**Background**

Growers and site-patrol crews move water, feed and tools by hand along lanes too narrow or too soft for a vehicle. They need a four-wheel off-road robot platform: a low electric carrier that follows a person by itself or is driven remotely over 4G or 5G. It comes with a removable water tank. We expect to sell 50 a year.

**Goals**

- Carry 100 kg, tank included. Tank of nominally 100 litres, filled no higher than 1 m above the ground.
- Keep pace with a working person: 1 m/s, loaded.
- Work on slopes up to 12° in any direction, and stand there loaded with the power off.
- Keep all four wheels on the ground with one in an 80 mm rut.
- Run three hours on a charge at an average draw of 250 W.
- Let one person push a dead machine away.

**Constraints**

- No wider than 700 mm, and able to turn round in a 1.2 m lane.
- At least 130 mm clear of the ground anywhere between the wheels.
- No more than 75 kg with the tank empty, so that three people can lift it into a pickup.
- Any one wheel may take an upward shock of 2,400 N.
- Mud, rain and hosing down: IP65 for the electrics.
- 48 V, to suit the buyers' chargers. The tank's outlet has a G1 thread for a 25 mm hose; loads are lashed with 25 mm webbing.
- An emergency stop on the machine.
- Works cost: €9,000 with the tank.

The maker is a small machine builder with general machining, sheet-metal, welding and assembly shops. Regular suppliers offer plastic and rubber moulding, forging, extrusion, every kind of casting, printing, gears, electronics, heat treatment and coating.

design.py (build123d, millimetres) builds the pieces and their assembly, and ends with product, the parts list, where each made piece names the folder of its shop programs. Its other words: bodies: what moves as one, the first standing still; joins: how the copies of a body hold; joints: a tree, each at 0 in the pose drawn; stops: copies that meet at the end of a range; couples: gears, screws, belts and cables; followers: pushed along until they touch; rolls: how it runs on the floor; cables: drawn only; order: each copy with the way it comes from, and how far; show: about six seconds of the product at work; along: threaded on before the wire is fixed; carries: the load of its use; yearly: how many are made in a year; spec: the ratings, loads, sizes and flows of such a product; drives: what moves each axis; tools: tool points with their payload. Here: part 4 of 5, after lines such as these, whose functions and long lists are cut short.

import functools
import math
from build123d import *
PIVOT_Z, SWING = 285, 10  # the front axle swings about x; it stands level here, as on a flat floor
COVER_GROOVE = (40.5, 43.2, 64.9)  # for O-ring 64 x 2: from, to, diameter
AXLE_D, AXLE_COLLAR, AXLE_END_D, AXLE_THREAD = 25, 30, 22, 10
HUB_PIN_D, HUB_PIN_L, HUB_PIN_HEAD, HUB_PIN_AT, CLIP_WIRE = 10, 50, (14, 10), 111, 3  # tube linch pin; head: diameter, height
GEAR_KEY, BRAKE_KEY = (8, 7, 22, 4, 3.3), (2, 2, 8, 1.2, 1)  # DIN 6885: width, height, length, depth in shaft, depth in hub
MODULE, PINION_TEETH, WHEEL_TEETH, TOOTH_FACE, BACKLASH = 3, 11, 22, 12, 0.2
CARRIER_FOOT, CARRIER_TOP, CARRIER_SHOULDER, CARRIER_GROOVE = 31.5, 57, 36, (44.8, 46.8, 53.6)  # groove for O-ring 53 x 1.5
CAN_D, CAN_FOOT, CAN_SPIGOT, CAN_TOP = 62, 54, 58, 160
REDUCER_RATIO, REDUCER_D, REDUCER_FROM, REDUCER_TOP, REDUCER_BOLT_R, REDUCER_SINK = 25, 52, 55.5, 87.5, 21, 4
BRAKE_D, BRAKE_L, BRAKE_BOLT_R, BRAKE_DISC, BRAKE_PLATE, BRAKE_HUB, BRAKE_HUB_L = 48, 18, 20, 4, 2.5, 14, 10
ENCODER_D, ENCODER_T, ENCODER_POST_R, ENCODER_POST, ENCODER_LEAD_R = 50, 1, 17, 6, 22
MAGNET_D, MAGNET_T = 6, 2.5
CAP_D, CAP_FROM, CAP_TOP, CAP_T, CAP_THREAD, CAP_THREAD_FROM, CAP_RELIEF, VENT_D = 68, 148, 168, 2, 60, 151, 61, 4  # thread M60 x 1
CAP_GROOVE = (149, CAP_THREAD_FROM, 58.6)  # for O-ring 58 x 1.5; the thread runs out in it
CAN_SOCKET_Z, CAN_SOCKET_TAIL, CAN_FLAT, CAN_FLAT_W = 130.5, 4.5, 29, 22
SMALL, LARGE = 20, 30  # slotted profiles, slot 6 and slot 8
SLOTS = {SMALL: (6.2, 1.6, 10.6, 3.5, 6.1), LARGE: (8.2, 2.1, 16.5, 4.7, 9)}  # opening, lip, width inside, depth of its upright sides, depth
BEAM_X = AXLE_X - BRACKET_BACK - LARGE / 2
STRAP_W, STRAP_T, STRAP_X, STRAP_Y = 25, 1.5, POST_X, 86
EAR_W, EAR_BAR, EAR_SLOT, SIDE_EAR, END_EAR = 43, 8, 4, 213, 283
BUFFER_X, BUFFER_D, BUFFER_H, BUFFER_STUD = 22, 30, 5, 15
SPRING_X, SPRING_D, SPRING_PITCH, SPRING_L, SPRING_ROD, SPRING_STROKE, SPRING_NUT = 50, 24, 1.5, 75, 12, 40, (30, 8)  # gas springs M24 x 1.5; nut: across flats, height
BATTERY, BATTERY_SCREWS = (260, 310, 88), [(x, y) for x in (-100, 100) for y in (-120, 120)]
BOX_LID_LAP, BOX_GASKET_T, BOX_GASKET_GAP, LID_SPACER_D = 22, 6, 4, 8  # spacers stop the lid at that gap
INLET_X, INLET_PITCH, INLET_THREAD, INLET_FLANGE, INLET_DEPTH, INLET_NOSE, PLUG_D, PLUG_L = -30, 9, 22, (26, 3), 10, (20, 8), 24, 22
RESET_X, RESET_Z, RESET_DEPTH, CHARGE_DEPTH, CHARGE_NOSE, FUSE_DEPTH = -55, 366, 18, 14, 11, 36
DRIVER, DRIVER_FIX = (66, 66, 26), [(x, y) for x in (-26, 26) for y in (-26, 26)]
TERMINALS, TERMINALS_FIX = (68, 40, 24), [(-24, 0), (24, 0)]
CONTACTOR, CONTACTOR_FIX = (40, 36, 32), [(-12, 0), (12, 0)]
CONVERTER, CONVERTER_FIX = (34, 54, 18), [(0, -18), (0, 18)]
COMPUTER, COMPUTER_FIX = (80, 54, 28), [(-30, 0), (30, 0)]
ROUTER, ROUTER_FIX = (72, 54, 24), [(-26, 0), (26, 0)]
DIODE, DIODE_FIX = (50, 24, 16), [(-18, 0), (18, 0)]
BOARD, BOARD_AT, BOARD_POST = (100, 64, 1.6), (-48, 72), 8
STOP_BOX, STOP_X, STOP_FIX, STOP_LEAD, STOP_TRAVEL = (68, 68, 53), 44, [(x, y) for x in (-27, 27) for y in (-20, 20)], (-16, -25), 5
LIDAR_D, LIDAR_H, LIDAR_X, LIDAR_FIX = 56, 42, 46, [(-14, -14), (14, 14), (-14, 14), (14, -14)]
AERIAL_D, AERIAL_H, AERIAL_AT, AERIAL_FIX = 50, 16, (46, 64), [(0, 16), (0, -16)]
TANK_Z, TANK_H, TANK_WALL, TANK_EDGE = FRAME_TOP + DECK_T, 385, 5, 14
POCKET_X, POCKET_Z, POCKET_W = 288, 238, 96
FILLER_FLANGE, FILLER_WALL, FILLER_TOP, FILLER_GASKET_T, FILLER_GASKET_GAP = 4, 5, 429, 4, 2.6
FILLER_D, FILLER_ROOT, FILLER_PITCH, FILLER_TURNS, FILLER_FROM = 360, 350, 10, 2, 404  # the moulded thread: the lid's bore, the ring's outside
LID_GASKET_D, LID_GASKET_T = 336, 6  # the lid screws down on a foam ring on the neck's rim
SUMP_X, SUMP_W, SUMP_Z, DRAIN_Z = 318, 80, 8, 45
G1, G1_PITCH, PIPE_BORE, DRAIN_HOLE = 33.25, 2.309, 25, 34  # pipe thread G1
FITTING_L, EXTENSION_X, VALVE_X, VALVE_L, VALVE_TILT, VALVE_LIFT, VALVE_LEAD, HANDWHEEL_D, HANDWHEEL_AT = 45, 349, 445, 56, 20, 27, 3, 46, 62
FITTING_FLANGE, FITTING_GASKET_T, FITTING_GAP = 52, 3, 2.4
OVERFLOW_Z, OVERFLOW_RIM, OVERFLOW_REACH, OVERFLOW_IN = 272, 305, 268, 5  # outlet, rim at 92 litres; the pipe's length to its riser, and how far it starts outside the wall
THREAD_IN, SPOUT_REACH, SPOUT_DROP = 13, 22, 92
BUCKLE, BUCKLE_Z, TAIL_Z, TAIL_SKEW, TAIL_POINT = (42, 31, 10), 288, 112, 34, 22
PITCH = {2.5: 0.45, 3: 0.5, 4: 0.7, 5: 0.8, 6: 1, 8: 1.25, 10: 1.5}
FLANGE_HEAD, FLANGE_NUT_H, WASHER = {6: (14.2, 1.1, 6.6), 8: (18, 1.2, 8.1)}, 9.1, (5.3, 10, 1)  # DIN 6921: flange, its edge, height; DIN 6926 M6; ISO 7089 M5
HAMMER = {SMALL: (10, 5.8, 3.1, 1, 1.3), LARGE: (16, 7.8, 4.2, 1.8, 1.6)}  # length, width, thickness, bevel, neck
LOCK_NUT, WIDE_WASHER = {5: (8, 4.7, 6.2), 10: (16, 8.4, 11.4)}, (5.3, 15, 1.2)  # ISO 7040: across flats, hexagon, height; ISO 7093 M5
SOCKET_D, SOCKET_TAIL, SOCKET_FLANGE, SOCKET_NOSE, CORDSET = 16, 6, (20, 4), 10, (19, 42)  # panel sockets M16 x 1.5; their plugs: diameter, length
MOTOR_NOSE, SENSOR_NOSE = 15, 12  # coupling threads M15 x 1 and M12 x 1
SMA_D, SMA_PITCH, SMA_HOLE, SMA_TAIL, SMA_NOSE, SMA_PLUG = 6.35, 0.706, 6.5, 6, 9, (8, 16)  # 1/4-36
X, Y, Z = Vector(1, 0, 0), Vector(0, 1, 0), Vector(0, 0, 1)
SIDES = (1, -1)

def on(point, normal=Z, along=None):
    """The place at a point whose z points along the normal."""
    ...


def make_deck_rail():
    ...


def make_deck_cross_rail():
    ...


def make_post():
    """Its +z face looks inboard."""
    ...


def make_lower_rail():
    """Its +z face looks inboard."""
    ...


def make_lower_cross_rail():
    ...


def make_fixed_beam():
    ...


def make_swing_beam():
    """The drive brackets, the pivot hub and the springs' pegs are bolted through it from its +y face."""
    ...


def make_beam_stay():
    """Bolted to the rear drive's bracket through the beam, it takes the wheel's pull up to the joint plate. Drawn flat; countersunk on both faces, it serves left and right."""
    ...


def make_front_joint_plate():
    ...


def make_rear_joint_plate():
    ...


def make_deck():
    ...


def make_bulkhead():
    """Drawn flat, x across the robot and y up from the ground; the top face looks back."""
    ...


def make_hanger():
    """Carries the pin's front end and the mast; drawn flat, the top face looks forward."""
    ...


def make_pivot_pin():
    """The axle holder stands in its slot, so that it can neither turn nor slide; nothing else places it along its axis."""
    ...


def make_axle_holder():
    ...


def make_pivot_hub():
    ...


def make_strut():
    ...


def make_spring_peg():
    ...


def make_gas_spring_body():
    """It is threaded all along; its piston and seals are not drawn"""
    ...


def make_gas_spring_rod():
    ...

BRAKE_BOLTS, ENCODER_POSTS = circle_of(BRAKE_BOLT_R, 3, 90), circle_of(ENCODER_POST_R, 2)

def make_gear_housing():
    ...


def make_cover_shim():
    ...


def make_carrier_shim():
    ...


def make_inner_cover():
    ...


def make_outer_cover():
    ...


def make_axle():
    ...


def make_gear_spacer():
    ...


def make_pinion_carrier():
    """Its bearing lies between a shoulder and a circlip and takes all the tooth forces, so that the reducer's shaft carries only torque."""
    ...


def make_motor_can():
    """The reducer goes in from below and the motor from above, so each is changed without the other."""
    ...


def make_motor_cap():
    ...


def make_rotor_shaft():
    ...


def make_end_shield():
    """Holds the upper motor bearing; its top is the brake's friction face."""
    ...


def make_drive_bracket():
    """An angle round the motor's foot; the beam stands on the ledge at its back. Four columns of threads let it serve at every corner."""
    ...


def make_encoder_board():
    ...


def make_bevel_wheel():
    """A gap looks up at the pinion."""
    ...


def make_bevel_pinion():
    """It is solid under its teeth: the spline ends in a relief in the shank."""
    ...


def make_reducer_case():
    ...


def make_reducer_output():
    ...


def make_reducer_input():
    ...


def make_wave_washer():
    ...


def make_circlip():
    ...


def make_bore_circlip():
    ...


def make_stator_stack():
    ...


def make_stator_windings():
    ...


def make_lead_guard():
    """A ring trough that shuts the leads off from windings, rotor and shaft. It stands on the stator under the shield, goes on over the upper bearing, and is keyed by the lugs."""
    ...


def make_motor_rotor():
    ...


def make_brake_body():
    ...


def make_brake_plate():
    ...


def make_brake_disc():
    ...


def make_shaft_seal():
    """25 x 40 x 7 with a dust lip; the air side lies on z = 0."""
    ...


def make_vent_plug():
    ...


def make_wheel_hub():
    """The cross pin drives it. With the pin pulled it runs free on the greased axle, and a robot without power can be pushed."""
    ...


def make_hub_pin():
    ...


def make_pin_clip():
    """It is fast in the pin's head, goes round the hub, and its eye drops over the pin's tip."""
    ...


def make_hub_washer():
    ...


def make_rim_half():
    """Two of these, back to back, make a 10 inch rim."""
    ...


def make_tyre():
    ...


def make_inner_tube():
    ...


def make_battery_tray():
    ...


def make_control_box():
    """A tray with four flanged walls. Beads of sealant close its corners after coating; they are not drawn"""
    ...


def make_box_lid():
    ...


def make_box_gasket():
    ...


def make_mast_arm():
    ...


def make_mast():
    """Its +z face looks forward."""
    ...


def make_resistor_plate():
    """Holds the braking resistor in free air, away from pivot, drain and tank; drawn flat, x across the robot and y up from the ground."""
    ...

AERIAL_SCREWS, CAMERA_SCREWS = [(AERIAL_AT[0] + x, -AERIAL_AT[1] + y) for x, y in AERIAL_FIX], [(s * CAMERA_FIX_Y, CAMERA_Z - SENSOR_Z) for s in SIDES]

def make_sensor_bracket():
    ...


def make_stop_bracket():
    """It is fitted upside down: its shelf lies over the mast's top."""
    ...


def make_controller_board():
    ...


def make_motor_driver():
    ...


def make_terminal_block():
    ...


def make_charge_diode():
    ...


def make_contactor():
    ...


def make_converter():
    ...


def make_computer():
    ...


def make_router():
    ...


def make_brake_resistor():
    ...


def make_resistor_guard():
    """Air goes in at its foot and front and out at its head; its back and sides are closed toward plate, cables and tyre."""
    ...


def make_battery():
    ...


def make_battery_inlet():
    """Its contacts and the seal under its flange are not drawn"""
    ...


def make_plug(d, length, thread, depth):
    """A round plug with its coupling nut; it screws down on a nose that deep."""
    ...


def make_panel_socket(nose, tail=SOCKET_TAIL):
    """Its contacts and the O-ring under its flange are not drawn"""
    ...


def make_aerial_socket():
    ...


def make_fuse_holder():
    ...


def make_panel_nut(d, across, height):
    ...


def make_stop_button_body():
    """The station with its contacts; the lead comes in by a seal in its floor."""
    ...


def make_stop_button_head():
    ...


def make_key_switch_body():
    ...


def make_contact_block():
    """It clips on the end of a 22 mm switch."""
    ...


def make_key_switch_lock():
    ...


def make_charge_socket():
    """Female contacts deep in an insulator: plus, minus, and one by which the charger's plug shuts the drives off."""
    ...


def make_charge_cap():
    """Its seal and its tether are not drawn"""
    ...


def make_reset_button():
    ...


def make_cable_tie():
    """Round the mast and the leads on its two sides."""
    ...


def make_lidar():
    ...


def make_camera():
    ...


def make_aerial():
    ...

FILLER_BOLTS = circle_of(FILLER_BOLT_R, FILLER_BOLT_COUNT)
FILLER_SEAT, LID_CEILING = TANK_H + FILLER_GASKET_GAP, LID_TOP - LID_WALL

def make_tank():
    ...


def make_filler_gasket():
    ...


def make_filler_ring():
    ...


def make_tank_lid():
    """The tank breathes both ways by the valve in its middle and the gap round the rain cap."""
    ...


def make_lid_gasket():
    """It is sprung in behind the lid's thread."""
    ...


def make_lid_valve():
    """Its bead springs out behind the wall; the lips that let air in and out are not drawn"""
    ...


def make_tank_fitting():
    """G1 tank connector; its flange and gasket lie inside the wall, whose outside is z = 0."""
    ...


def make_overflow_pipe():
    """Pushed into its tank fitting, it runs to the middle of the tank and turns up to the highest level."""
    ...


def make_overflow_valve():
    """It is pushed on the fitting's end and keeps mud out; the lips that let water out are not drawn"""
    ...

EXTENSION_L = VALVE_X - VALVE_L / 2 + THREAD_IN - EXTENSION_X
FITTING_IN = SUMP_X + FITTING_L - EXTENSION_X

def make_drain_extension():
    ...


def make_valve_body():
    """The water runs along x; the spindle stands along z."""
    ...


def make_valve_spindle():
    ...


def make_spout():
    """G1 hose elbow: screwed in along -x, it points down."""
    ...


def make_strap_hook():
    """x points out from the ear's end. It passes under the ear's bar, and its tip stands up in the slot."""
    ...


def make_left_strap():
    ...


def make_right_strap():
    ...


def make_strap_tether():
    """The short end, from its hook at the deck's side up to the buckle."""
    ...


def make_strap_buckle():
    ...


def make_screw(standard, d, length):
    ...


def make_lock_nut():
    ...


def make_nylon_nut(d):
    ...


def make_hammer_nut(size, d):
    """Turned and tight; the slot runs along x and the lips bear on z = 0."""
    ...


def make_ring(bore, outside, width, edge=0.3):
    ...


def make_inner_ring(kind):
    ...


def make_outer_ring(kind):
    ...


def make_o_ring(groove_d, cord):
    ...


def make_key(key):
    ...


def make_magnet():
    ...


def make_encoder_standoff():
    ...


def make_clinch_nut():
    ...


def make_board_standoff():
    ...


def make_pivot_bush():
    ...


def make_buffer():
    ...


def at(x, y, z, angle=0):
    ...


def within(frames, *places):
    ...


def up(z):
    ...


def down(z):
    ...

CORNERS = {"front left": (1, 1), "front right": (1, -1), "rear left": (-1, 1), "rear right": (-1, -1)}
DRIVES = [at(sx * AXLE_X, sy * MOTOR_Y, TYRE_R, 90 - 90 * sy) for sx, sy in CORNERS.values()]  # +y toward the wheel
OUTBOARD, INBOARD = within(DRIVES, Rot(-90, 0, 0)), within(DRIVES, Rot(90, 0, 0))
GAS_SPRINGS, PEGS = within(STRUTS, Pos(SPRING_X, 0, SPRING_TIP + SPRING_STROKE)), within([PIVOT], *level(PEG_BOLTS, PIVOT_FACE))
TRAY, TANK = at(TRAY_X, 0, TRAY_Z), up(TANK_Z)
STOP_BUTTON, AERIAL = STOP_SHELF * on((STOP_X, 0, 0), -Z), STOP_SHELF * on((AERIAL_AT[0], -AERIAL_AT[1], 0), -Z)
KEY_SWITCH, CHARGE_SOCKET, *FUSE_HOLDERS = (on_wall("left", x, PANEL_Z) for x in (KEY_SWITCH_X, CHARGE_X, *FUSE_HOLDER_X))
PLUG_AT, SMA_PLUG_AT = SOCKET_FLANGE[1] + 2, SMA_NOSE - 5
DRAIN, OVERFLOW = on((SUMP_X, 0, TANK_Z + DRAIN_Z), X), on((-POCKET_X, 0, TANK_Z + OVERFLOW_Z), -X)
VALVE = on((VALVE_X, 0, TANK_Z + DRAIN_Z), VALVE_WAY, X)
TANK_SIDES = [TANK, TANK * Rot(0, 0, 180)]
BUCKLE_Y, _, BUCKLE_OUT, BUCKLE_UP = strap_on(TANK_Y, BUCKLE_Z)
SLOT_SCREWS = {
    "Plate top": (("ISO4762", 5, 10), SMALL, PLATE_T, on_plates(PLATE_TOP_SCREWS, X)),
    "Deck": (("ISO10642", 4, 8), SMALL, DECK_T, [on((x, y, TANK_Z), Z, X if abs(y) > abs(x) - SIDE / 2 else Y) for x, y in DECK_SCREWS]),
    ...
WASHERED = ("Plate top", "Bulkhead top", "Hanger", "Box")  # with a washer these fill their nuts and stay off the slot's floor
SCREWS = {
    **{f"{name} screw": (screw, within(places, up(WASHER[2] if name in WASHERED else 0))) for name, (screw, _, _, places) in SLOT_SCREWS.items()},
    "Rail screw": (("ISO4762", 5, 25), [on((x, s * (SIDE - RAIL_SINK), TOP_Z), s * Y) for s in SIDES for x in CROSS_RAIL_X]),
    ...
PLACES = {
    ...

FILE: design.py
    "Lid gasket": [TANK * up(LID_CEILING - LID_GASKET_T)],
    "Lid valve": [TANK * down(LID_CEILING)],
    "Tank fitting": [DRAIN, OVERFLOW],
    "Fitting gasket": within([DRAIN, OVERFLOW], down(-TANK_WALL)),
    "Fitting nut": [DRAIN, OVERFLOW],
    "Overflow pipe": [at(-POCKET_X - OVERFLOW_IN, 0, TANK_Z + OVERFLOW_Z)],
    "Overflow valve": [OVERFLOW * up(FITTING_L)],
    "Drain extension": [DRAIN * up(EXTENSION_X - SUMP_X)],
    **dict.fromkeys(("Valve body", "Valve spindle"), [VALVE]),
    "Spout": [at(VALVE_X + VALVE_L / 2, 0, TANK_Z + DRAIN_Z)],
    **dict.fromkeys(("Left strap", "Right strap"), TANK_SIDES),
    "Strap tether": within(TANK_SIDES, *[Pos(s * STRAP_X, 0, 0) for s in SIDES]),
    "Strap hook": within(TANK_SIDES, *[place for s in SIDES for place in (at(s * END_EAR, STRAP_Y, 0, 90 - 90 * s), at(s * STRAP_X, SIDE_EAR, 0, 90))]),
    "Strap buckle": within(TANK_SIDES, *[on((s * STRAP_X, BUCKLE_Y, BUCKLE_Z), (0, BUCKLE_OUT, BUCKLE_UP), X) for s in SIDES]),
}


def placed(name, piece):
    return [place * piece for place in PLACES[name]]


def screws(name):
    return placed(name, make_screw(*SCREWS[name][0]))


def hammer_nuts(name):
    (_, d, _), size, *_ = SLOT_SCREWS[name]
    return placed(f"{name} nut", make_hammer_nut(size, d))


if __name__ == "__main__":
    assembly = Compound(children=[
        *placed("Deck rail", make_deck_rail()),  # Deck rail
        *placed("Deck cross rail", make_deck_cross_rail()),  # Deck cross rail
        *placed("Post", make_post()),  # Post
        *placed("Lower rail", make_lower_rail()),  # Lower rail
        *placed("Lower cross rail", make_lower_cross_rail()),  # Lower cross rail
        *placed("Fixed beam", make_fixed_beam()),  # Fixed beam
        *placed("Swing beam", make_swing_beam()),  # Swing beam
        *placed("Front joint plate", make_front_joint_plate()),  # Front joint plate
        *placed("Rear joint plate", make_rear_joint_plate()),  # Rear joint plate
        *placed("Plate nut", make_lock_nut()),  # Plate nut
        *placed("Beam stay", make_beam_stay()),  # Beam stay
        *placed("Deck", make_deck()),  # Deck

        *placed("Bulkhead", make_bulkhead()),  # Bulkhead
        *placed("Hanger", make_hanger()),  # Hanger
        *placed("Pivot pin", make_pivot_pin()),  # Pivot pin
        *placed("Axle holder", make_axle_holder()),  # Axle holder
        *placed("Pivot hub", make_pivot_hub()),  # Pivot hub
        *placed("Pivot bush", make_pivot_bush()),  # Pivot bush
        *placed("Strut", make_strut()),  # Strut
        *placed("Buffer", make_buffer()),  # Buffer
        *placed("Gas spring body", make_gas_spring_body()),  # Gas spring body
        *placed("Gas spring rod", make_gas_spring_rod()),  # Gas spring rod
        *placed("Gas spring nut", make_panel_nut(SPRING_D, *SPRING_NUT)),  # Gas spring nut
        *placed("Spring peg", make_spring_peg()),  # Spring peg
        *placed("Drive bracket", make_drive_bracket()),  # Drive bracket
        *placed("Gear housing", make_gear_housing()),  # Gear housing
        *placed("Inner cover", make_inner_cover()),  # Inner cover
        *placed("Outer cover", make_outer_cover()),  # Outer cover
        *placed("Cover shim", make_cover_shim()),  # Cover shim
        *placed("Cover O-ring", make_o_ring(COVER_GROOVE[2], 2)),  # Cover O-ring
        *placed("Shaft seal", make_shaft_seal()),  # Shaft seal
        *placed("Axle bearing inner ring", make_inner_ring("Axle")),  # Axle bearing inner ring
        *placed("Axle bearing outer ring", make_outer_ring("Axle")),  # Axle bearing outer ring
        *placed("Axle", make_axle()),  # Axle
        *placed("Gear key", make_key(GEAR_KEY)),  # Gear key
        *placed("Bevel wheel", make_bevel_wheel()),  # Bevel wheel
        *placed("Gear spacer", make_gear_spacer()),  # Gear spacer
        *placed("Pinion carrier", make_pinion_carrier()),  # Pinion carrier
        *placed("Carrier shim", make_carrier_shim()),  # Carrier shim
        *placed("Carrier O-ring", make_o_ring(CARRIER_GROOVE[2], 1.5)),  # Carrier O-ring
        *placed("Pinion bearing inner ring", make_inner_ring("Pinion")),  # Pinion bearing inner ring
        *placed("Pinion bearing outer ring", make_outer_ring("Pinion")),  # Pinion bearing outer ring
        *placed("Pinion circlip", make_circlip()),  # Pinion circlip
        *placed("Carrier circlip", make_bore_circlip()),  # Carrier circlip
        *placed("Motor can", make_motor_can()),  # Motor can
        *placed("Motor cap", make_motor_cap()),  # Motor cap
        *placed("Can O-ring", make_o_ring(CAN_SPIGOT, 1.5)),  # Can O-ring
        *placed("Cap O-ring", make_o_ring(CAP_GROOVE[2], 1.5)),  # Cap O-ring
        *placed("Vent plug", make_vent_plug()),  # Vent plug
        *placed("Reducer case", make_reducer_case()),  # Reducer case
        *placed("Reducer output", make_reducer_output()),  # Reducer output
        *placed("Reducer input", make_reducer_input()),  # Reducer input
        *placed("Bevel pinion", make_bevel_pinion()),  # Bevel pinion
        *placed("Stator", make_stator_stack()),  # Stator
        *placed("Stator windings", make_stator_windings()),  # Stator windings
        *placed("Lead guard", make_lead_guard()),  # Lead guard
        *placed("Rotor", make_motor_rotor()),  # Rotor
        *placed("Rotor shaft", make_rotor_shaft()),  # Rotor shaft
        *placed("Motor bearing inner ring", make_inner_ring("Motor")),  # Motor bearing inner ring
        *placed("Motor bearing outer ring", make_outer_ring("Motor")),  # Motor bearing outer ring
        *placed("Wave washer", make_wave_washer()),  # Wave washer
        *placed("End shield", make_end_shield()),  # End shield
        *placed("Brake body", make_brake_body()),  # Brake body
        *placed("Brake plate", make_brake_plate()),  # Brake plate
        *placed("Brake disc", make_brake_disc()),  # Brake disc
        *placed("Brake key", make_key(BRAKE_KEY)),  # Brake key
        *placed("Encoder magnet", make_magnet()),  # Encoder magnet
        *placed("Encoder standoff", make_encoder_standoff()),  # Encoder standoff
        *placed("Encoder board", make_encoder_board()),  # Encoder board
        *placed("Motor socket", make_panel_socket(MOTOR_NOSE, CAN_SOCKET_TAIL)),  # Motor socket
        *placed("Motor plug", make_plug(*CORDSET, MOTOR_NOSE, SOCKET_NOSE - 2)),  # Motor plug
        *placed("Wheel hub", make_wheel_hub()),  # Wheel hub
        *placed("Hub washer", make_hub_washer()),  # Hub washer
        *placed("Hub nut", make_nylon_nut(AXLE_THREAD)),  # Hub nut
        *placed("Hub pin", make_hub_pin()),  # Hub pin
        *placed("Pin clip", make_pin_clip()),  # Pin clip
        *placed("Rim half", make_rim_half()),  # Rim half
        *placed("Rim nut", make_lock_nut()),  # Rim nut
        *placed("Tyre", make_tyre()),  # Tyre
        *placed("Inner tube", make_inner_tube()),  # Inner tube
        *placed("Battery tray", make_battery_tray()),  # Battery tray
        *placed("Battery", make_battery()),  # Battery
        *placed("Control box", make_control_box()),  # Control box
        *placed("Box gasket", make_box_gasket()),  # Box gasket
        *placed("Lid spacer", make_ring(4.3, LID_SPACER_D, BOX_GASKET_GAP, 0.2)),  # Lid spacer
        *placed("Box lid", make_box_lid()),  # Box lid
        *placed("Clinch nut", make_clinch_nut()),  # Clinch nut
        *placed("Board standoff", make_board_standoff()),  # Board standoff
        *placed("Controller board", make_controller_board()),  # Controller board
        *placed("Motor driver", make_motor_driver()),  # Motor driver
        *placed("Terminal block", make_terminal_block()),  # Terminal block
        *placed("Charge diode", make_charge_diode()),  # Charge diode
        *placed("Contactor", make_contactor()),  # Contactor
        *placed("Converter", make_converter()),  # Converter
        *placed("Computer", make_computer()),  # Computer
        *placed("Router", make_router()),  # Router
        *placed("Braking resistor", make_brake_resistor()),  # Braking resistor
        *placed("Resistor guard", make_resistor_guard()),  # Resistor guard
        *placed("Resistor nut", make_lock_nut()),  # Resistor nut
        *placed("Battery inlet", make_battery_inlet()),  # Battery inlet
        *placed("Battery inlet nut", make_panel_nut(INLET_THREAD, 26, 5)),  # Battery inlet nut
        *placed("Battery plug", make_plug(PLUG_D, PLUG_L, INLET_NOSE[0], INLET_NOSE[1] - 1)),  # Battery plug
        *placed("Key switch body", make_key_switch_body()),  # Key switch body
        *placed("Key switch lock", make_key_switch_lock()),  # Key switch lock
        *placed("Key switch contacts", make_contact_block()),  # Key switch contacts
        *placed("Switch nut", make_panel_nut(22, 26, 5)),  # Switch nut
        *placed("Charge socket", make_charge_socket()),  # Charge socket
        *placed("Charge cap", make_charge_cap()),  # Charge cap
        *placed("Charge socket nut", make_panel_nut(16, 19, 2.5)),  # Charge socket nut
        *placed("Reset button", make_reset_button()),  # Reset button
        *placed("Reset button nut", make_panel_nut(12, 14, 2)),  # Reset button nut
        *placed("Fuse holder", make_fuse_holder()),  # Fuse holder
        *placed("Box socket", make_panel_socket(MOTOR_NOSE)),  # Box socket
        *placed("Box plug", make_plug(*CORDSET, MOTOR_NOSE, SOCKET_NOSE - 2)),  # Box plug
        *placed("Sensor socket", make_panel_socket(SENSOR_NOSE)),  # Sensor socket
        *placed("Sensor plug", make_plug(SENSOR_NOSE + 3, CORDSET[1], SENSOR_NOSE, SOCKET_NOSE - 2)),  # Sensor plug
        *placed("Socket nut", make_panel_nut(SOCKET_D, 19, 3)),  # Socket nut
        *placed("Aerial socket", make_aerial_socket()),  # Aerial socket
        *placed("Aerial socket nut", make_panel_nut(SMA_D, 8, 2)),  # Aerial socket nut
        *placed("Aerial plug", make_plug(*SMA_PLUG, SMA_D, SMA_NOSE - SMA_PLUG_AT)),  # Aerial plug
        *placed("Mast arm", make_mast_arm()),  # Mast arm
        *placed("Mast", make_mast()),  # Mast
        *placed("Resistor plate", make_resistor_plate()),  # Resistor plate
        *placed("Sensor bracket", make_sensor_bracket()),  # Sensor bracket
        *placed("Stop bracket", make_stop_bracket()),  # Stop bracket
        *placed("Sensor bracket nut", make_lock_nut()),  # Sensor bracket nut
        *placed("Stop button body", make_stop_button_body()),  # Stop button body
        *placed("Stop button head", make_stop_button_head()),  # Stop button head
        *placed("Lidar", make_lidar()),  # Lidar
        *placed("Aerial", make_aerial()),  # Aerial
        *placed("Camera", make_camera()),  # Camera
        *placed("Cable tie", make_cable_tie()),  # Cable tie
        *placed("Tank", make_tank()),  # Tank
        *placed("Filler gasket", make_filler_gasket()),  # Filler gasket
        *placed("Filler ring", make_filler_ring()),  # Filler ring
        *placed("Filler washer", make_ring(*WIDE_WASHER, 0.1)),  # Filler washer
        *placed("Filler nut", make_nylon_nut(5)),  # Filler nut
        *placed("Tank lid", make_tank_lid()),  # Tank lid
        *placed("Lid gasket", make_lid_gasket()),  # Lid gasket
        *placed("Lid valve", make_lid_valve()),  # Lid valve
        *placed("Tank fitting", make_tank_fitting()),  # Tank fitting
        *placed("Fitting gasket", make_ring(G1, FITTING_FLANGE, FITTING_GASKET_T)),  # Fitting gasket
        *placed("Fitting nut", make_panel_nut(G1, 41, 10)),  # Fitting nut
        *placed("Overflow pipe", make_overflow_pipe()),  # Overflow pipe
        *placed("Overflow valve", make_overflow_valve()),  # Overflow valve
        *placed("Drain extension", make_drain_extension()),  # Drain extension
        *placed("Valve body", make_valve_body()),  # Valve body
        *placed("Valve spindle", make_valve_spindle()),  # Valve spindle
        *placed("Spout", make_spout()),  # Spout
        *placed("Left strap", make_left_strap()),  # Left strap
        *placed("Right strap", make_right_strap()),  # Right strap
        *placed("Strap tether", make_strap_tether()),  # Strap tether
        *placed("Strap hook", make_strap_hook()),  # Strap hook
        *placed("Strap buckle", make_strap_buckle()),  # Strap buckle
        *placed("Plate top washer", make_ring(*WASHER, 0.1)),  # Plate top washer
        *placed("Bulkhead top washer", make_ring(*WASHER, 0.1)),  # Bulkhead top washer
        *placed("Hanger washer", make_ring(*WASHER, 0.1)),  # Hanger washer
        *placed("Box washer", make_ring(*WASHER, 0.1)),  # Box washer
        *screws("Plate top screw"),  # Plate top screw
        *hammer_nuts("Plate top"),  # Plate top nut
        *screws("Plate screw"),  # Plate screw
        *screws("Deck screw"),  # Deck screw
        *hammer_nuts("Deck"),  # Deck nut
        *screws("Bulkhead top screw"),  # Bulkhead top screw
        *hammer_nuts("Bulkhead top"),  # Bulkhead top nut
        *screws("Bulkhead screw"),  # Bulkhead screw
        *hammer_nuts("Bulkhead"),  # Bulkhead nut
        *screws("Hanger screw"),  # Hanger screw
        *hammer_nuts("Hanger"),  # Hanger nut
        *screws("Pivot hub screw"),  # Pivot hub screw
        *screws("Box screw"),  # Box screw
        *hammer_nuts("Box"),  # Box nut
        *screws("Tray screw"),  # Tray screw
        *hammer_nuts("Tray"),  # Tray nut
        *screws("Rail screw"),  # Rail screw
        *screws("Cross rail screw"),  # Cross rail screw
        *screws("Beam end screw"),  # Beam end screw
        *screws("Bracket screw"),  # Bracket screw
        *screws("Stay screw"),  # Stay screw
        *screws("Peg screw"),  # Peg screw
        *screws("Holder screw"),  # Holder screw
        *screws("Strut screw"),  # Strut screw
        *screws("Cover screw"),  # Cover screw
        *screws("Motor screw"),  # Motor screw
        *screws("Reducer screw"),  # Reducer screw
        *screws("Shield screw"),  # Shield screw
        *screws("Brake screw"),  # Brake screw
        *screws("Encoder screw"),  # Encoder screw
        *screws("Wheel bolt"),  # Wheel bolt
        *screws("Rim bolt"),  # Rim bolt
        *screws("Battery screw"),  # Battery screw
        *screws("Unit screw"),  # Unit screw
        *screws("Standoff screw"),  # Standoff screw
        *screws("Board screw"),  # Board screw
        *screws("Box lid screw"),  # Box lid screw
        *screws("Resistor screw"),  # Resistor screw
        *screws("Mast arm screw"),  # Mast arm screw
        *screws("Mast screw"),  # Mast screw
        *screws("Sensor bracket screw"),  # Sensor bracket screw
        *screws("Sensor screw"),  # Sensor screw
        *screws("Camera screw"),  # Camera screw
        *screws("Stop button screw"),  # Stop button screw
        *screws("Filler screw"),  # Filler screw
    ])


# ================================================================ the product

PLACE_OF = {f"{name}-{k}": place for name, places in PLACES.items() for k, place in enumerate(places, 1)}


def every(*names):
    return [f"{name}-{k + 1}" for name in names for k in range(len(PLACES[name]))]


def of_drive(k, *names):
    """The copies that belong to the k-th drive."""
    return [f"{name}-{k * count + i + 1}" for name in names for count in [len(PLACES[name]) // len(DRIVES)] for i in range(count)]


def point(place, *local):
    return [round(v, 3) for v in (place * Pos(*local)).position]


def heading(place, way=Z):
    return [round(v, 4) for v in (place * Pos(way)).position - place.position]


def made(material, finish, *names, **more):
    return {name: {"folder": name.lower().replace(" ", "_"), "material": material, "finish": finish, **more} for name in names}


def bought(what, material, finish, grams, *threads, **more):
    return {"bought": what, "material": material, "finish": finish, "grams": grams, **({"threads": list(threads)} if threads else {}), **more}


def male(d, start, end, pitch=None):
    return {"male": True, "d": d, "pitch": pitch or PITCH[d], "from": start if isinstance(start, tuple) else (0, 0, start), "to": end if isinstance(end, tuple) else (0, 0, end)}


def female(*thread):
    return {**male(*thread), "male": False}


def tapped(points, d, start, end):
    return [female(d, (x, y, start), (x, y, end)) for x, y in points]


def unit(what, finish, grams, fixings, d=4):
    return bought(what, "aluminium", finish, grams, *tapped(fixings, d, 0, 2 * d))


def socket_threads(nose, tail=SOCKET_TAIL):
    return male(SOCKET_D, 0, -tail, 1.5), male(nose, SOCKET_FLANGE[1] + SOCKET_NOSE, SOCKET_FLANGE[1], 1)


def key_of(key, grams):
    return bought("parallel key DIN6885 A {} x {} x {}, steel C45".format(*key), "steel C45", "steel", grams)


BRIGHT, BLACK = "aluminium", "black paint"
MOTOR = "frameless torque motor 50 x 22, bore 26, 48 V, 0.64 N m, 200 W, with thermistor and solder lugs"
REDUCER = "planetary reducer 52 mm, two stages, 25:1, 40 N m peak, splined output, hardened sun with bore 6"
BRAKE = "spring-applied brake 0.6 N m, 24 V 7 W, bore 8, 48 x 18"
PINION_BEARING = "double-row angular contact ball bearing 3004-2RS, 20 x 42 x 16, 9.6 kN static"
LINCH_PIN = "tube linch pin 10 x 50 with spring clip for 50 mm, hardened, zinc-plated"
TYRE = "pneumatic block tyre 2.75-10 with inner tube, 380 x 76, 120 kg"
EMERGENCY = "emergency stop station 68 x 68 x 53, 40 mm latching mushroom, 2 NC, IP65"
KEY = "key switch for a 22 mm hole, off and on, 1 NO, IP65"
HYBRID = "15-pole hybrid {}, 3 x 14 A and 12 x 3.6 A, 63 V, screened, keyed, IP67"
GAS_SPRING = "threaded gas spring M24 x 1.5, stroke 40, 650 N, with wiper and hardened rod"
GUARDED_RESISTOR = "braking resistor 10 ohm 300 W with thermal switch, aluminium case IP65, on ceramic feet in a touch guard 195 x 110 x 70"
SCREW_LID = "tank screw lid 360, polypropylene, with soft gasket and two-way breather: in at 3 mbar, out at 10 mbar"
GATE_VALVE = "gate valve G1, brass, with red handwheel"
LASHING = "cam buckle lashing strap 25 mm in two parts, polyester webbing, with two flat hooks sewn on, 250 kg"

PIECES = {
    **made("aluminium 6063-T6", BRIGHT, "Deck rail", "Deck cross rail", "Post", "Lower rail", "Lower cross rail", "Fixed beam", "Swing beam", "Mast arm", "Mast"),
    **made("aluminium 5052-H32", BRIGHT, "Front joint plate", "Rear joint plate", "Deck", "Rim half", "Battery tray", "Sensor bracket", "Stop bracket", "Resistor plate", "Cover shim", "Carrier shim"),
    **made("aluminium 5052-H32", "grey paint", "Control box", "Box lid"),
    **made("aluminium 6061-T6", BRIGHT, "Bulkhead", "Hanger", "Pivot hub", "Strut", "Drive bracket", "Beam stay"),
    **made("aluminium 6061-T6", BRIGHT, "Motor cap", threads=[female(CAP_THREAD, CAP_THREAD_FROM, CAN_TOP - 2.5, 1)]),
    **made("aluminium 6061-T6", BLACK, "Motor can", threads=[male(CAP_THREAD, CAN_TOP, CAP_THREAD_FROM, 1)]),
    **made("aluminium 6061-T6", BLACK, "Inner cover", "Outer cover", "Pinion carrier"),
    **made("aluminium A356", "black paint", "Gear housing"),
    **made("stainless steel 303", "stainless steel", "Pivot pin", "Rotor shaft", "Hub washer"),
    **made("alloy steel 42CrMo4", "steel", "Axle"),
    **made("steel C45", "steel", "Gear spacer", "End shield"),
    **made("steel C45", "zinc steel", "Wheel hub", "Spring peg"),
    **made("foam", "black foam", "Box gasket"),
    **made("HDPE", "#15171a plastic", "Tank"),
    **made("PA12", "white plastic", "Lead guard"),
    **made("FR4", "green", "Controller board", "Encoder board"),
    **{name: {"bought": "{} M{}x{}".format(*screw), "finish": "stainless steel"} for name, (screw, _) in SCREWS.items()},
    **{f"{name} nut": bought(f"hammer nut for profile {size}, slot {SLOTS[size][0]:.0f}, M{d}, steel", "mild steel", "zinc steel", 3.2 if size == LARGE else 0.9, female(d, HAMMER[size][4], -HAMMER[size][2]))
       for name, ((_, d, _), size, *_) in SLOT_SCREWS.items()},
    **{f"{name} washer": {"bought": "ISO7089 M5", "finish": "stainless steel"} for name in WASHERED},
    "Wheel bolt": bought("hex flange bolt M8 x 16, class 8.8, zinc plated, DIN 6921", "steel, class 8.8", "zinc steel", 15.9, male(8, -2.5, -16)),
    "Rim bolt": bought("hex flange bolt M6 x 16, class 8.8, zinc plated, DIN 6921", "steel, class 8.8", "zinc steel", 8.2, male(6, -2, -16)),
    **dict.fromkeys(("Rim nut", "Plate nut", "Sensor bracket nut", "Resistor nut"), bought("nylon-insert flange nut M6, class 8, zinc plated, DIN 6926", "steel, class 8", "zinc steel", 3.8, female(6, 0, FLANGE_NUT_H))),
    "Hub nut": {"bought": f"ISO7040 M{AXLE_THREAD}", "finish": "zinc steel"},
    "Filler nut": {"bought": "ISO7040 M5", "finish": "stainless steel"},
    "Filler washer": bought("large washer ISO 7093 M5, 5.3 x 15 x 1.2, stainless", "stainless steel", "stainless steel", 1.4),
    "Hub pin": bought(LINCH_PIN, "alloy steel 42CrMo4", "zinc steel", 41),
    "Pin clip": bought(LINCH_PIN, "spring steel", "zinc steel", 7, flexible=True),
    "Pinion circlip": bought("shaft circlip DIN 471 20 x 1.2, groove 19 x 1.3", "spring steel", "blackened steel", 1.4, flexible=True),
    "Carrier circlip": bought("bore circlip DIN 472 42 x 1.75, groove 44.5 x 1.85", "spring steel", "blackened steel", 5.4, flexible=True),
    "Wave washer": bought("wave spring washer for a 16 mm bearing, 15.6 x 12.8 x 0.2, 1.9 free, 20 N", "spring steel", "steel", 0.1, flexible=True),
    # an O-ring lies in a groove under the head of these three; it is not drawn
    "Unit screw": bought("self-sealing button head screw M4 x 8, stainless", "stainless steel", "stainless steel", 1.3, male(4, 0, -8)),
    "Standoff screw": bought("self-sealing button head screw M3 x 6, stainless", "stainless steel", "stainless steel", 0.55, male(3, 0, -6)),
    "Shield screw": bought("self-sealing countersunk screw M3 x 10, stainless", "stainless steel", "stainless steel", 0.7, male(3, -2, -10)),
    "Lid spacer": bought("aluminium round spacer M4 x 4, plain, outside 8", "aluminium", BRIGHT, 0.38),
    "Clinch nut": {"bought": "CLINCH M4"},
    "Board standoff": bought("hexagon standoff M3 x 8, female-female, 5.5 across flats, brass", "brass", "brass", 1.41, *[female(3, end, BOARD_POST / 2) for end in (0, BOARD_POST)]),
    "Cover O-ring": {"bought": "ORING 64x2"},
    "Carrier O-ring": {"bought": "ORING 53x1.5"},
    **dict.fromkeys(("Can O-ring", "Cap O-ring"), {"bought": "ORING 58x1.5"}),
    "Encoder magnet": bought(f"encoder magnet {MAGNET_D} x {MAGNET_T}, neodymium N35H, magnetised across its diameter", "neodymium", "nickel", 0.53),
    **dict.fromkeys(("Axle bearing inner ring", "Axle bearing outer ring"), {"bought": "BEARING 6205"}),
    **dict.fromkeys(("Motor bearing inner ring", "Motor bearing outer ring"), {"bought": "BEARING 688"}),
    "Pinion bearing inner ring": bought(PINION_BEARING, "bearing steel 100Cr6", "steel", 30),
    "Pinion bearing outer ring": bought(PINION_BEARING, "bearing steel 100Cr6", "steel", 66),
    "Gear key": key_of(GEAR_KEY, 8.9),
    "Brake key": key_of(BRAKE_KEY, 0.25),
    "Pivot bush": bought("flanged plain bush 20 x 23 x 16.5, flange 30, plastic", "filled pa6 with solid lubricant", "dark grey plastic", 3),
    "Buffer": bought("polyurethane bump stop 30 x 5, 90 Shore A, on a steel plate with M6 stud 15 mm", "polyurethane rubber", "black rubber", 13, male(6, 0, -BUFFER_STUD)),
    "Axle holder": bought("axle holder DIN 15058 20 x 5, zinc plated", "mild steel S235", "zinc steel", 42),
    "Gas spring body": bought(GAS_SPRING, "steel", "zinc steel", 150, male(SPRING_D, 0, SPRING_L, SPRING_PITCH)),
    "Gas spring rod": bought(GAS_SPRING, "alloy steel 42CrMo4", "chrome", 48),
    "Gas spring nut": bought("thin lock nut M24x1.5, hexagon 30, 8 thick, zinc plated", "mild steel", "zinc steel", 20, female(SPRING_D, 0, SPRING_NUT[1], SPRING_PITCH)),
    "Shaft seal": bought("rotary shaft seal 25 x 40 x 7, type AS, nbr", "rubber", "black rubber", 12),
    "Cable tie": bought("cable tie 4.8 x 200, black nylon, 220 N", "pa6", "black plastic", 1, flexible=True),
    "Vent plug": bought("press-in membrane vent 4 mm, IP67", "pa6", "black plastic", 0.1),
    "Bevel wheel": bought("straight bevel gear, module 3, 22 teeth, bore 25 with two keyways, case-hardened", "case-hardening steel 16MnCr5", "blackened steel", 305),
    "Bevel pinion": bought("straight bevel gear, module 3, 11 teeth, on a ground 20 k5 hub with spline DIN 5480 N14, case-hardened", "case-hardening steel 16MnCr5", "blackened steel", 94),
    "Reducer case": bought(REDUCER, "steel", "blackened steel", 310),
    "Reducer output": bought(REDUCER, "steel", "steel", 170),
    "Reducer input": bought(REDUCER, "case-hardening steel 16MnCr5", "steel", 9),
    "Stator": bought(MOTOR, "laminated silicon steel", "steel", 125),
    "Stator windings": bought(MOTOR, "copper, potted", "copper", 43),
    "Rotor": bought(MOTOR, "steel ring with neodymium magnets", "nickel", 72),
    "Brake body": bought(BRAKE, "mild steel S235", "zinc steel", 130, *tapped(ENCODER_POSTS, 2.5, BRAKE_L, BRAKE_L - 8)),
    "Brake plate": bought(BRAKE, "mild steel S235", "steel", 30),
    "Brake disc": bought(BRAKE, "steel hub, aluminium disc with linings", "black plastic", 15),
    "Encoder standoff": bought("male-female hexagon standoff M2.5 x 6 + 6, 5 across flats, brass", "brass", "brass", 1.15, male(2.5, 0, -6), female(2.5, ENCODER_POST, 1.5)),
    "Motor socket": bought(HYBRID.format("motor socket M16 x 1.5, short, with leads"), "pa6", "black plastic", 13, *socket_threads(MOTOR_NOSE, CAN_SOCKET_TAIL)),
    "Box socket": bought(HYBRID.format("panel socket M16 x 1.5 with leads"), "pa6", "black plastic", 14, *socket_threads(MOTOR_NOSE)),
    **dict.fromkeys(("Motor plug", "Box plug"), bought(HYBRID.format("plug moulded on a 9 mm cordset"), "pa6", "black plastic", 24, female(MOTOR_NOSE, 0, SOCKET_NOSE - 2, 1))),
    "Sensor socket": bought("M12 panel socket with leads, M16 x 1.5, IP67: X-coded for camera and lidar, A-coded for the stop, T-coded 12 A for the resistor", "brass", "nickel", 18, *socket_threads(SENSOR_NOSE)),
    "Sensor plug": bought("M12 plug on a moulded cordset, IP67, coded as its socket", "pa6", "black plastic", 14, female(SENSOR_NOSE, 0, SOCKET_NOSE - 2, 1)),
    "Socket nut": bought("thin panel nut M16x1.5, hexagon 19, 3 thick, brass", "brass", "nickel", 2.8, female(SOCKET_D, 0, 3, 1.5)),
    "Aerial socket": bought("SMA bulkhead socket with O-ring and coaxial lead, IP67", "brass", "gold", 4, male(SMA_D, 0, -SMA_TAIL, SMA_PITCH), male(SMA_D, SMA_NOSE, 2, SMA_PITCH)),
    "Aerial socket nut": bought("thin panel nut 1/4-36, hexagon 8, 2 thick, brass", "brass", "gold", 0.4, female(SMA_D, 0, 2, SMA_PITCH)),
    "Aerial plug": bought("SMA plug on the aerial's lead, IP67", "brass", "gold", 4, female(SMA_D, 0, SMA_NOSE - SMA_PLUG_AT, SMA_PITCH)),
    "Tyre": bought(TYRE, "rubber", "#1b1b1b rubber", 1300),
    "Inner tube": bought(TYRE, "butyl rubber", "black rubber", 300, flexible=True),
    "Battery": bought("lithium iron phosphate battery pack 48 V 20 Ah, with protection board, thermistor and 60 A fuse, IP65", "abs", "black plastic", 9500, *tapped(BATTERY_SCREWS, 6, 0, 12)),
    "Battery inlet": bought("round power socket, M22 panel thread, 2 poles, 60 A, keyed, IP67", "pa6", "grey plastic", 20, male(INLET_THREAD, 0, -INLET_DEPTH, 1.5), male(INLET_NOSE[0], INLET_FLANGE[1] + INLET_NOSE[1], INLET_FLANGE[1], 1.5)),
    "Battery plug": bought("round power plug with screw lock, 2 shrouded female poles, 60 A, IP67", "pa6", "yellow plastic", 28, female(INLET_NOSE[0], 0, INLET_NOSE[1] - 1, 1.5)),
    "Motor driver": unit("two-channel brushless motor driver 48 V, 2 x 20 A, CAN, with encoder inputs, brake outputs and chopper", "blue paint", 220, DRIVER_FIX),
    "Terminal block": unit("terminal block 60 V 80 A with plus and minus bars, covered", "black plastic", 90, TERMINALS_FIX),
    "Charge diode": unit("blocking diode module 80 V 15 A", "black plastic", 30, DIODE_FIX),
    "Fuse holder": bought("panel fuse holder 6.3 x 32 with screw cap, M16 x 1.5, IP67, with 80 V DC fuse: 5 A control, 8 A charging", "pa6", "black plastic", 12, male(SOCKET_D, 0, -12, 1.5)),
    "Contactor": unit("DC contactor 48 V 80 A with precharge, coil 24 V 3 W", "black plastic", 130, CONTACTOR_FIX),
    "Converter": unit("DC-DC converter 48 V to 24 V, 4 A, with remote-on and inhibit inputs", BRIGHT, 80, CONVERTER_FIX),
    "Computer": unit("fanless embedded computer 24 V 12 W, CAN, three Ethernet ports with power", "dark grey paint", 210, COMPUTER_FIX),
    "Router": unit("4G/5G router with satellite receiver, 24 V 4 W", "light grey paint", 130, ROUTER_FIX),
    "Braking resistor": bought(GUARDED_RESISTOR, "aluminium", BRIGHT, 900),
    "Resistor guard": bought(GUARDED_RESISTOR, "aluminium", BRIGHT, 210),
    "Lidar": unit("2D lidar 12 m, Ethernet with power, 2 W, IP65", "black plastic", 170, LIDAR_FIX),
    "Aerial": bought("combined 4G/5G and satellite antenna, 50 mm puck, IP67", "abs", "black plastic", 45, *tapped(AERIAL_FIX, 4, 0, 8)),
    "Camera": bought("stereo depth camera with inertial unit, Ethernet with power, 3 W, IP65", "aluminium", "dark grey paint", 75, *[female(4, (0, y, 0), (8, y, 0)) for y, _ in CAMERA_SCREWS]),
    "Stop button body": bought(EMERGENCY, "pa6", "yellow plastic", 135, *tapped(STOP_FIX, 4, 0, 8)),
    "Stop button head": bought(EMERGENCY, "pa6", "red plastic", 14),
    "Key switch body": bought(KEY, "pa6", "black plastic", 12, male(22, -0.5, -16, 1.5)),
    "Key switch lock": bought(KEY, "zinc alloy", "chrome", 24),
    "Key switch contacts": bought(KEY, "pa6", "grey plastic", 20),
    **dict.fromkeys(("Switch nut", "Battery inlet nut"), bought("panel nut M22x1.5, hexagon 26, 5 thick, nylon", "pa6", "grey plastic", 2, female(22, 0, 5, 1.5))),
    "Charge socket": bought("charging socket, 16 mm panel hole, 3 female contacts, 60 V 10 A, IP67", "pa6", "black plastic", 12, male(SOCKET_D, 0, -CHARGE_DEPTH + 4, 1), male(SOCKET_D, CHARGE_NOSE, 3, 1)),
    "Charge cap": bought("sealing screw cap M16 x 1 on a tether, IP67", "pa6", "black plastic", 2, female(SOCKET_D, 4, CHARGE_NOSE, 1)),
    "Charge socket nut": bought("thin panel nut M16x1, hexagon 19, 2.5 thick, brass", "brass", "nickel", 2.4, female(16, 0, 2.5, 1)),
    "Reset button": bought("panel push button 12 mm, momentary, raised, 2 A, IP67", "stainless steel", "black plastic", 10, male(12, 0, -RESET_DEPTH + 6, 1)),
    "Reset button nut": bought("thin panel nut M12x1, hexagon 14, 2 thick, brass", "brass", "nickel", 1, female(12, 0, 2, 1)),
    "Filler ring": bought("tank neck ring for a screw lid 360, polypropylene, 12 holes", "pp", "#15171a plastic", 330),
    "Filler gasket": bought("flat gasket for the neck ring 360, 290 x 350 x 4, closed-cell EPDM foam", "foam", "black foam", 18),
    "Tank lid": bought(SCREW_LID, "pp", "#15171a plastic", 760),
    "Lid gasket": bought(SCREW_LID, "foam", "black foam", 12),
    "Lid valve": bought(SCREW_LID, "rubber EPDM", "black rubber", 3),
    "Tank fitting": bought("tank connector G1, polypropylene", "pp", "black plastic", 26, male(G1, 0, FITTING_L, G1_PITCH)),
    "Fitting gasket": bought("flat gasket 33 x 52 x 3, EPDM", "rubber EPDM", "black rubber", 4),
    "Fitting nut": bought("back nut G1, polypropylene", "pp", "black plastic", 6, female(G1, 0, 10, G1_PITCH)),
    "Overflow pipe": bought("overflow pipe 25 x 2 with elbow, polypropylene", "pp", "black plastic", 38),
    "Overflow valve": bought("push-on duckbill valve for a G1 overflow, EPDM", "rubber EPDM", "black rubber", 7),
    "Drain extension": bought("tap extension G1, male and female, 80 mm, polypropylene", "pp", "black plastic", 30, female(G1, 0, FITTING_IN, G1_PITCH), male(G1, EXTENSION_L - THREAD_IN - 3, EXTENSION_L, G1_PITCH)),
    "Valve body": bought(GATE_VALVE, "brass", "brass", 330, *[female(G1, (s * VALVE_L / 2, 0, 0), (s * (VALVE_L / 2 - THREAD_IN), 0, 0), G1_PITCH) for s in SIDES]),
    "Valve spindle": bought(GATE_VALVE, "brass", "red paint", 120),
    "Spout": bought("hose elbow G1, 25 mm, polypropylene", "pp", "white plastic", 28, male(G1, (0, 0, 0), (-THREAD_IN, 0, 0), G1_PITCH)),
    **dict.fromkeys(("Left strap", "Right strap"), bought(LASHING, "polyester webbing", "#4be02a fabric", 30, flexible=True)),
    "Strap tether": bought(LASHING, "polyester webbing", "#4be02a fabric", 10, flexible=True),
    "Strap hook": bought(LASHING, "steel", "zinc steel", 15),
    "Strap buckle": bought(LASHING, "zinc alloy", "black paint", 40),
}

# ---------------------------------------------------------------- what moves, and what holds it
WHEEL_PIECES = ("Axle", "Axle bearing inner ring", "Gear key", "Bevel wheel", "Gear spacer", "Wheel hub", "Hub washer", "Hub nut", "Hub pin", "Pin clip", "Rim half", "Rim bolt", "Rim nut", "Wheel bolt", "Tyre", "Inner tube")
PINION_PIECES = ("Reducer output", "Bevel pinion", "Pinion bearing inner ring", "Pinion circlip")
ROTOR_PIECES = ("Rotor shaft", "Rotor", "Reducer input", "Motor bearing inner ring", "Brake key", "Brake disc", "Encoder magnet")
DRIVE_PIECES = ("Drive bracket", "Gear housing", "Inner cover", "Outer cover", "Cover shim", "Cover screw", "Cover O-ring", "Shaft seal", "Axle bearing outer ring", "Pinion carrier", "Carrier shim", "Carrier O-ring",
                "Pinion bearing outer ring", "Carrier circlip", "Motor can", "Motor screw", "Motor cap", "Can O-ring", "Cap O-ring", "Vent plug", "Motor socket", "Motor plug", "Reducer case", "Reducer screw", "Stator", "Stator windings",
                "Lead guard", "Motor bearing outer ring", "Wave washer", "End shield", "Shield screw", "Brake body", "Brake plate", "Brake screw", "Encoder standoff", "Encoder board", "Encoder screw")
VALVE_OPEN, LID_OFF = 360 * VALVE_LIFT / VALVE_LEAD, 360 * FILLER_TURNS + 90
BODIES = {"chassis": ["Deck-1"],
          "front axle": every("Swing beam", "Pivot hub", "Pivot bush", "Pivot hub screw", "Bracket screw", "Spring peg", "Peg screw") + of_drive(0, *DRIVE_PIECES) + of_drive(1, *DRIVE_PIECES),
          "stop button": ["Stop button head-1"], "key": ["Key switch lock-1"], "valve": ["Valve spindle-1"], "lid": every("Tank lid", "Lid gasket", "Lid valve")}
JOINTS = [{"name": "axle pivot", "type": "hinge", "on": "chassis", "moves": "front axle", "at": (BEAM_X, 0, PIVOT_Z), "axis": (1, 0, 0), "range": (-SWING, SWING), "holds_by": "load"},
          {"name": "stop button", "type": "slide", "on": "chassis", "moves": "stop button", "at": point(STOP_BUTTON, 0, 0, STOP_BOX[2]), "axis": heading(STOP_BUTTON, -Z), "range": (0, STOP_TRAVEL)},
          {"name": "key", "type": "hinge", "on": "chassis", "moves": "key", "at": point(KEY_SWITCH), "axis": heading(KEY_SWITCH), "range": (-90, 0)},
          {"name": "valve", "type": "screw", "on": "chassis", "moves": "valve", "at": point(VALVE), "axis": heading(VALVE), "pitch": VALVE_LEAD, "range": (0, VALVE_OPEN)},
          {"name": "lid", "type": "screw", "on": "chassis", "moves": "lid", "at": point(TANK, 0, 0, FILLER_TOP), "axis": (0, 0, 1), "pitch": FILLER_PITCH, "range": (0, LID_OFF), "comes_out": True,
           "holds_by": ["Lid gasket-1", "Filler ring-1"]}]
FOLLOWERS = []
for n, (name, place) in enumerate(zip(("left spring", "right spring"), GAS_SPRINGS), 1):
    BODIES[name] = [f"Gas spring rod-{n}"]
    JOINTS.append({"name": name, "type": "slide", "on": "chassis", "moves": name, "at": point(place), "axis": heading(place), "range": (0, SPRING_STROKE)})
    FOLLOWERS.append({"joint": name, "between": [f"Gas spring rod-{n}", f"Spring peg-{n}"], "toward": -1})
JOINS = [*[[name, "Mast-1", "tie"] for name in every("Cable tie")],
         *[[name, "Tank fitting-2", "press"] for name in every("Overflow pipe", "Overflow valve")],
         *[[name, "Control box-1", "press"] for name in every("Clinch nut")], *[[name, "Pivot hub-1", "press"] for name in every("Pivot bush")]]
# The computer stops the drives on slopes over 15 degrees. It reverses only by remote, at 0.3 m/s and while a key is held, as the tank screens the rear.
COUPLES, DRIVEN, PEAK_TORQUE = [], [], 72

for k, (corner, (sx, sy)) in enumerate(CORNERS.items()):
    n, carrier = k + 1, "front axle" if sx > 0 else "chassis"
    for body, pieces, axis in (("wheel", WHEEL_PIECES, (0, 1, 0)), ("pinion", PINION_PIECES, (0, 0, 1)), ("rotor", ROTOR_PIECES, (0, 0, 1))):
        BODIES[f"{corner} {body}"] = of_drive(k, *pieces)
        JOINTS.append({"name": f"{corner} {body}", "type": "hinge", "on": carrier, "moves": f"{corner} {body}", "at": point(DRIVES[k]), "axis": axis})
    COUPLES += [{"follows": f"{corner} pinion", "drive": f"{corner} wheel", "ratio": sy * WHEEL_TEETH / PINION_TEETH, "between": of_drive(k, "Bevel pinion", "Bevel wheel")},
                {"follows": f"{corner} rotor", "drive": f"{corner} pinion", "ratio": REDUCER_RATIO, "between": of_drive(k, "Reducer input", "Reducer output"), "unit": True}]
    # 0.64 N m x 50 x 0.75 = 24 N m at 60 rpm; the driver holds the peak to three times that, which is 37 N m at the reducer
    DRIVEN.append({"joint": f"{corner} wheel", "by": of_drive(k, "Stator", "Rotor"), "rated": 24, "peak": PEAK_TORQUE, "speed": 360, "brake": True})
    JOINS += [[f"{a}-{n}", f"{b}-{n}", how] for a, b, how in (("Stator", "Motor can", "glue"), ("Rotor", "Rotor shaft", "glue"), ("Encoder magnet", "Rotor shaft", "glue"),
                                                             ("Reducer input", "Rotor shaft", "press"), ("Pinion bearing outer ring", "Pinion carrier", "press"),
                                                             ("Pin clip", "Wheel hub", "clamp"), ("Shaft seal", "Outer cover", "press"), ("Vent plug", "Motor cap", "press"))]
    JOINS += [[ring, f"{shaft}-{n}", "press"] for bearing, shaft in (("Axle", "Axle"), ("Pinion", "Bevel pinion"), ("Motor", "Rotor shaft")) for ring in of_drive(k, f"{bearing} bearing inner ring")]


# ---------------------------------------------------------------- order of assembly
# Every screw without a lock nut is set with medium threadlocker, the pipe threads with tape, and the gear housings are packed with grease; these are not drawn
# The pinion's bearing goes into its carrier at 80 C, which opens the seat.
# For service the battery comes down by six screws. A gear housing comes down by four, and the reducer then lies open from below.
# A drive is unplugged and comes off by four; at the rear the battery is lowered first, and the key then reaches them from under the control box.
# The front axle draws forward once gas springs, axle holder and hanger are off. The fuses are changed from outside, on the left; the control box opens from above, under the deck.

def put(names, way=Z, travel=50):
    """Steps that bring these copies from that way, seen in each one's own place; those of one direction go together."""
    steps = {}
    for name in names:
        steps.setdefault(tuple(heading(PLACE_OF[name], way)), []).append(name)
    return [{"put": copies, "from": direction, "travel": travel} for direction, copies in steps.items()]


def first(*names):
    return [{"put": list(names)}]


def group(name, way, travel, *steps, **more):
    """Built aside, then brought in from one way, or along a list of moves."""
    move = {"path": [tuple(leg) for leg in way]} if isinstance(way, list) and not travel else {"from": tuple(way), "travel": travel} if travel else {}
    return [{"group": name, "steps": sum(steps, [])}, {"put": [f"@{name}"], **move, **more}]


def dropped_in(name):
    """Each hammer nut goes through the slot's opening and is turned a quarter."""
    return [{**put([nut], travel=20)[0], "turn": {"at": point(PLACE_OF[nut]), "axis": heading(PLACE_OF[nut]), "angle": 90}} for nut in every(f"{name} nut")]


def drive_steps(k):
    mine, out, corner = functools.partial(of_drive, k), Vector(heading(OUTBOARD[k])), list(CORNERS)[k]
    bearings = lambda kind, way=Z: sum((put(rings, way, 90) for rings in zip(mine(f"{kind} bearing inner ring"), mine(f"{kind} bearing outer ring"))), [])
    (outer_ring, inner_ring), (outer_shim, inner_shim), cover_screws = mine("Cover O-ring"), mine("Cover shim"), mine("Cover screw")
    return group(f"{corner} drive", X if k < 2 else -X, 80, first(*mine("Gear housing")),
                 group(f"{corner} inner cover", -out, 30, first(*mine("Inner cover")), put([inner_shim], -Z, 15), put([inner_ring], -Z, 10)), put(cover_screws[4:]),
                 group(f"{corner} axle", out, 130, first(*mine("Axle")), put(mine("Gear key"), travel=10), put(mine("Bevel wheel")), put(mine("Gear spacer")), bearings("Axle")),
                 group(f"{corner} outer cover", out, 110, first(*mine("Outer cover")), put(mine("Shaft seal")), put([outer_shim], -Z, 15), put([outer_ring], -Z, 10)), put(cover_screws[:4]),
                 group(f"{corner} pinion", Z, 40, first(*mine("Pinion carrier")), bearings("Pinion", -Z), put(mine("Carrier circlip"), -Z, 10), put(mine("Bevel pinion"), -Z),
                       put(mine("Pinion circlip"), travel=10), put(mine("Carrier shim"), -Z, 30), put(mine("Carrier O-ring"), -Z, 25)),
                 group(f"{corner} reducer", Z, 40, first(*mine("Motor can")), put(mine("Reducer case", "Reducer output"), -Z), put(mine("Reducer screw")), put(mine("Can O-ring"), -Z, 25)),
                 put(mine("Drive bracket"), travel=120), put(mine("Motor screw"), travel=120), put(mine("Wave washer"), travel=80), put(mine("Stator", "Stator windings"), travel=80),
                 group(f"{corner} rotor", Z, 100, first(*mine("Rotor shaft")), put(mine("Rotor"), travel=70), bearings("Motor"), put(mine("Reducer input"), -Z, 20),
                       put(mine("Brake key"), travel=10), put(mine("Encoder magnet"), travel=10)),
                 # the socket's phase leads are cut to length, laid in the guard and soldered to the lugs there; those for brake and encoder end in plugs
                 put(mine("Lead guard")), put(mine("Motor socket"), travel=15), put(mine("End shield")), put(mine("Shield screw")),
                 put(mine("Brake body", "Brake plate", "Brake disc")), put(mine("Brake screw")),
                 put(mine("Encoder standoff")), put(mine("Encoder board"), -Z), put(mine("Encoder screw")), put(mine("Cap O-ring"), travel=20),
                 group(f"{corner} cap", Z, 30, first(*mine("Motor cap")), put(mine("Vent plug"), travel=10)), put(mine("Motor plug"), travel=15))


def on_side(k, *names):
    """The copies on the left (0) or on the right (1)."""
    return [copy for name in names for copies in [every(name)] for copy in copies[k * len(copies) // 2:(k + 1) * len(copies) // 2]]


def side_steps(k):
    """A side frame is bolted up lying flat; its holes place the posts."""
    mine, out = functools.partial(on_side, k), SIDES[k] * Y
    plates = [{"put": mine("Front joint plate", "Rear joint plate"), "from": tuple(out), "travel": 50}]
    return group(f"side frame {k + 1}", out, 60, first(*mine("Lower rail")), put(mine("Post"), X), plates, put(mine("Plate screw")), put(mine("Plate nut"), travel=20)) + put(mine("Beam end screw"))


def wheel_steps(k):
    mine = functools.partial(of_drive, k)
    wheel = group(f"{list(CORNERS)[k]} wheel", heading(OUTBOARD[k]), 90, first(*mine("Tyre", "Inner tube")), put(mine("Rim half"), travel=60), put(mine("Rim bolt")), put(mine("Rim nut")))
    return put(mine("Wheel hub"), travel=60) + put(mine("Hub washer")) + put(mine("Hub nut")) + wheel + put(mine("Wheel bolt")) + put(mine("Hub pin"), travel=HUB_PIN_L) + put(mine("Pin clip"), X, 30)


def one_by_one(*names, way=Z, travel=50):
    return [step for name in names for step in put(every(name), way, travel)]


def through_the_mouth(*names):
    """Into the tank, and up on the filler's screws."""
    return [{"put": [copy], "path": [(0, 0, -20), (-round(x, 1), -round(y, 1), 0), (0, 0, 100)]} for name in names for copy, (x, y) in zip(every(name), FILLER_BOLTS)]


BOX_STEPS = group("control box", -Z, 90, first("Control box-1"), one_by_one("Clinch nut", "Board standoff", "Standoff screw", travel=15),
                  put(every("Key switch body", "Key switch lock")), one_by_one("Box socket", "Sensor socket", "Aerial socket", "Fuse holder", "Charge socket", "Charge cap", "Reset button", "Battery inlet"),
                  one_by_one("Socket nut", "Aerial socket nut", "Switch nut", "Charge socket nut", "Reset button nut", "Battery inlet nut", travel=40), one_by_one("Key switch contacts", way=-Z, travel=10),
                  one_by_one("Motor driver", "Terminal block", "Contactor", "Converter", "Computer", "Router", "Charge diode", "Controller board", travel=90),
                  one_by_one("Unit screw", "Board screw", "Box gasket", "Lid spacer", "Box lid", "Box lid screw"))
MAST_STEPS = group("mast", X, 50, first("Mast-1"),
                   group("sensor bracket", X, 30, first("Sensor bracket-1"), one_by_one("Camera", way=X), one_by_one("Camera screw")),
                   group("stop bracket", -X, 90, first("Stop bracket-1"), put(every("Stop button body", "Stop button head")), one_by_one("Aerial", "Stop button screw")),
                   one_by_one("Sensor bracket screw"), one_by_one("Sensor bracket nut", travel=10), one_by_one("Lidar", way=X), one_by_one("Sensor screw"))
ORDER = [*group("rear axle", Z, 0, first("Fixed beam-1"), *[drive_steps(k + 2) + [{"put": on_side(k, "Beam stay"), "from": (1, 0, 0), "travel": 50}] + put(on_side(k, "Stay screw"), travel=60) for k in range(2)]),
         *side_steps(0), *one_by_one("Lower cross rail", way=-Y), *put(on_side(0, "Cross rail screw"), travel=60), *side_steps(1), *put(on_side(1, "Cross rail screw"), travel=60),
         *group("deck frame", Z, 150, first("Deck rail-1"), one_by_one("Deck cross rail"), put(["Deck rail-2"]), one_by_one("Rail screw"), dropped_in("Box"), BOX_STEPS, one_by_one("Box washer", "Box screw"), dropped_in("Plate top")),
         *one_by_one("Plate top washer", "Plate top screw"), *dropped_in("Bulkhead top"), *dropped_in("Bulkhead"),
         *group("bulkhead", [10 * X, -180 * Z], 0, first("Bulkhead-1"), one_by_one("Strut", way=X), put(every("Strut screw")[:4]), one_by_one("Buffer")),
         *one_by_one("Bulkhead top washer", "Bulkhead top screw", "Bulkhead screw", "Pivot pin"),
         *group("front axle", X, 140, first("Swing beam-1"), group("pivot hub", X, 50, first("Pivot hub-1"), one_by_one("Pivot bush")), one_by_one("Pivot hub screw", "Spring peg", "Peg screw"),
                *[drive_steps(k) + put(on_side(k, "Bracket screw")) for k in range(2)]),
         *one_by_one("Box plug", "Sensor plug", "Aerial plug", travel=15),
         *dropped_in("Hanger"), *group("hanger", X, 50, first("Hanger-1"), one_by_one("Mast arm", way=X), one_by_one("Mast arm screw")),
         *put(every("Strut screw")[4:]), *one_by_one("Hanger washer", "Hanger screw"), *one_by_one("Axle holder", way=-Y, travel=20), *one_by_one("Holder screw"),
         *[step for unit_parts in zip(every("Gas spring body"), every("Gas spring rod")) for step in put(unit_parts, travel=130)], *one_by_one("Gas spring nut", travel=40),
         *MAST_STEPS, *group("resistor", X, 50, first("Resistor plate-1"), put(every("Braking resistor", "Resistor guard")), one_by_one("Resistor screw", "Resistor nut")),
         *one_by_one("Mast screw"), {"put": every("Cable tie"), "in_place": "tied"},
         *dropped_in("Tray"), *group("battery", -Z, 120, first("Battery tray-1"), one_by_one("Battery", "Battery screw")), *one_by_one("Tray screw", "Battery plug"),
         *dropped_in("Deck"), *one_by_one("Deck", "Deck screw"),
         *[step for k in range(len(DRIVES)) for step in wheel_steps(k)],
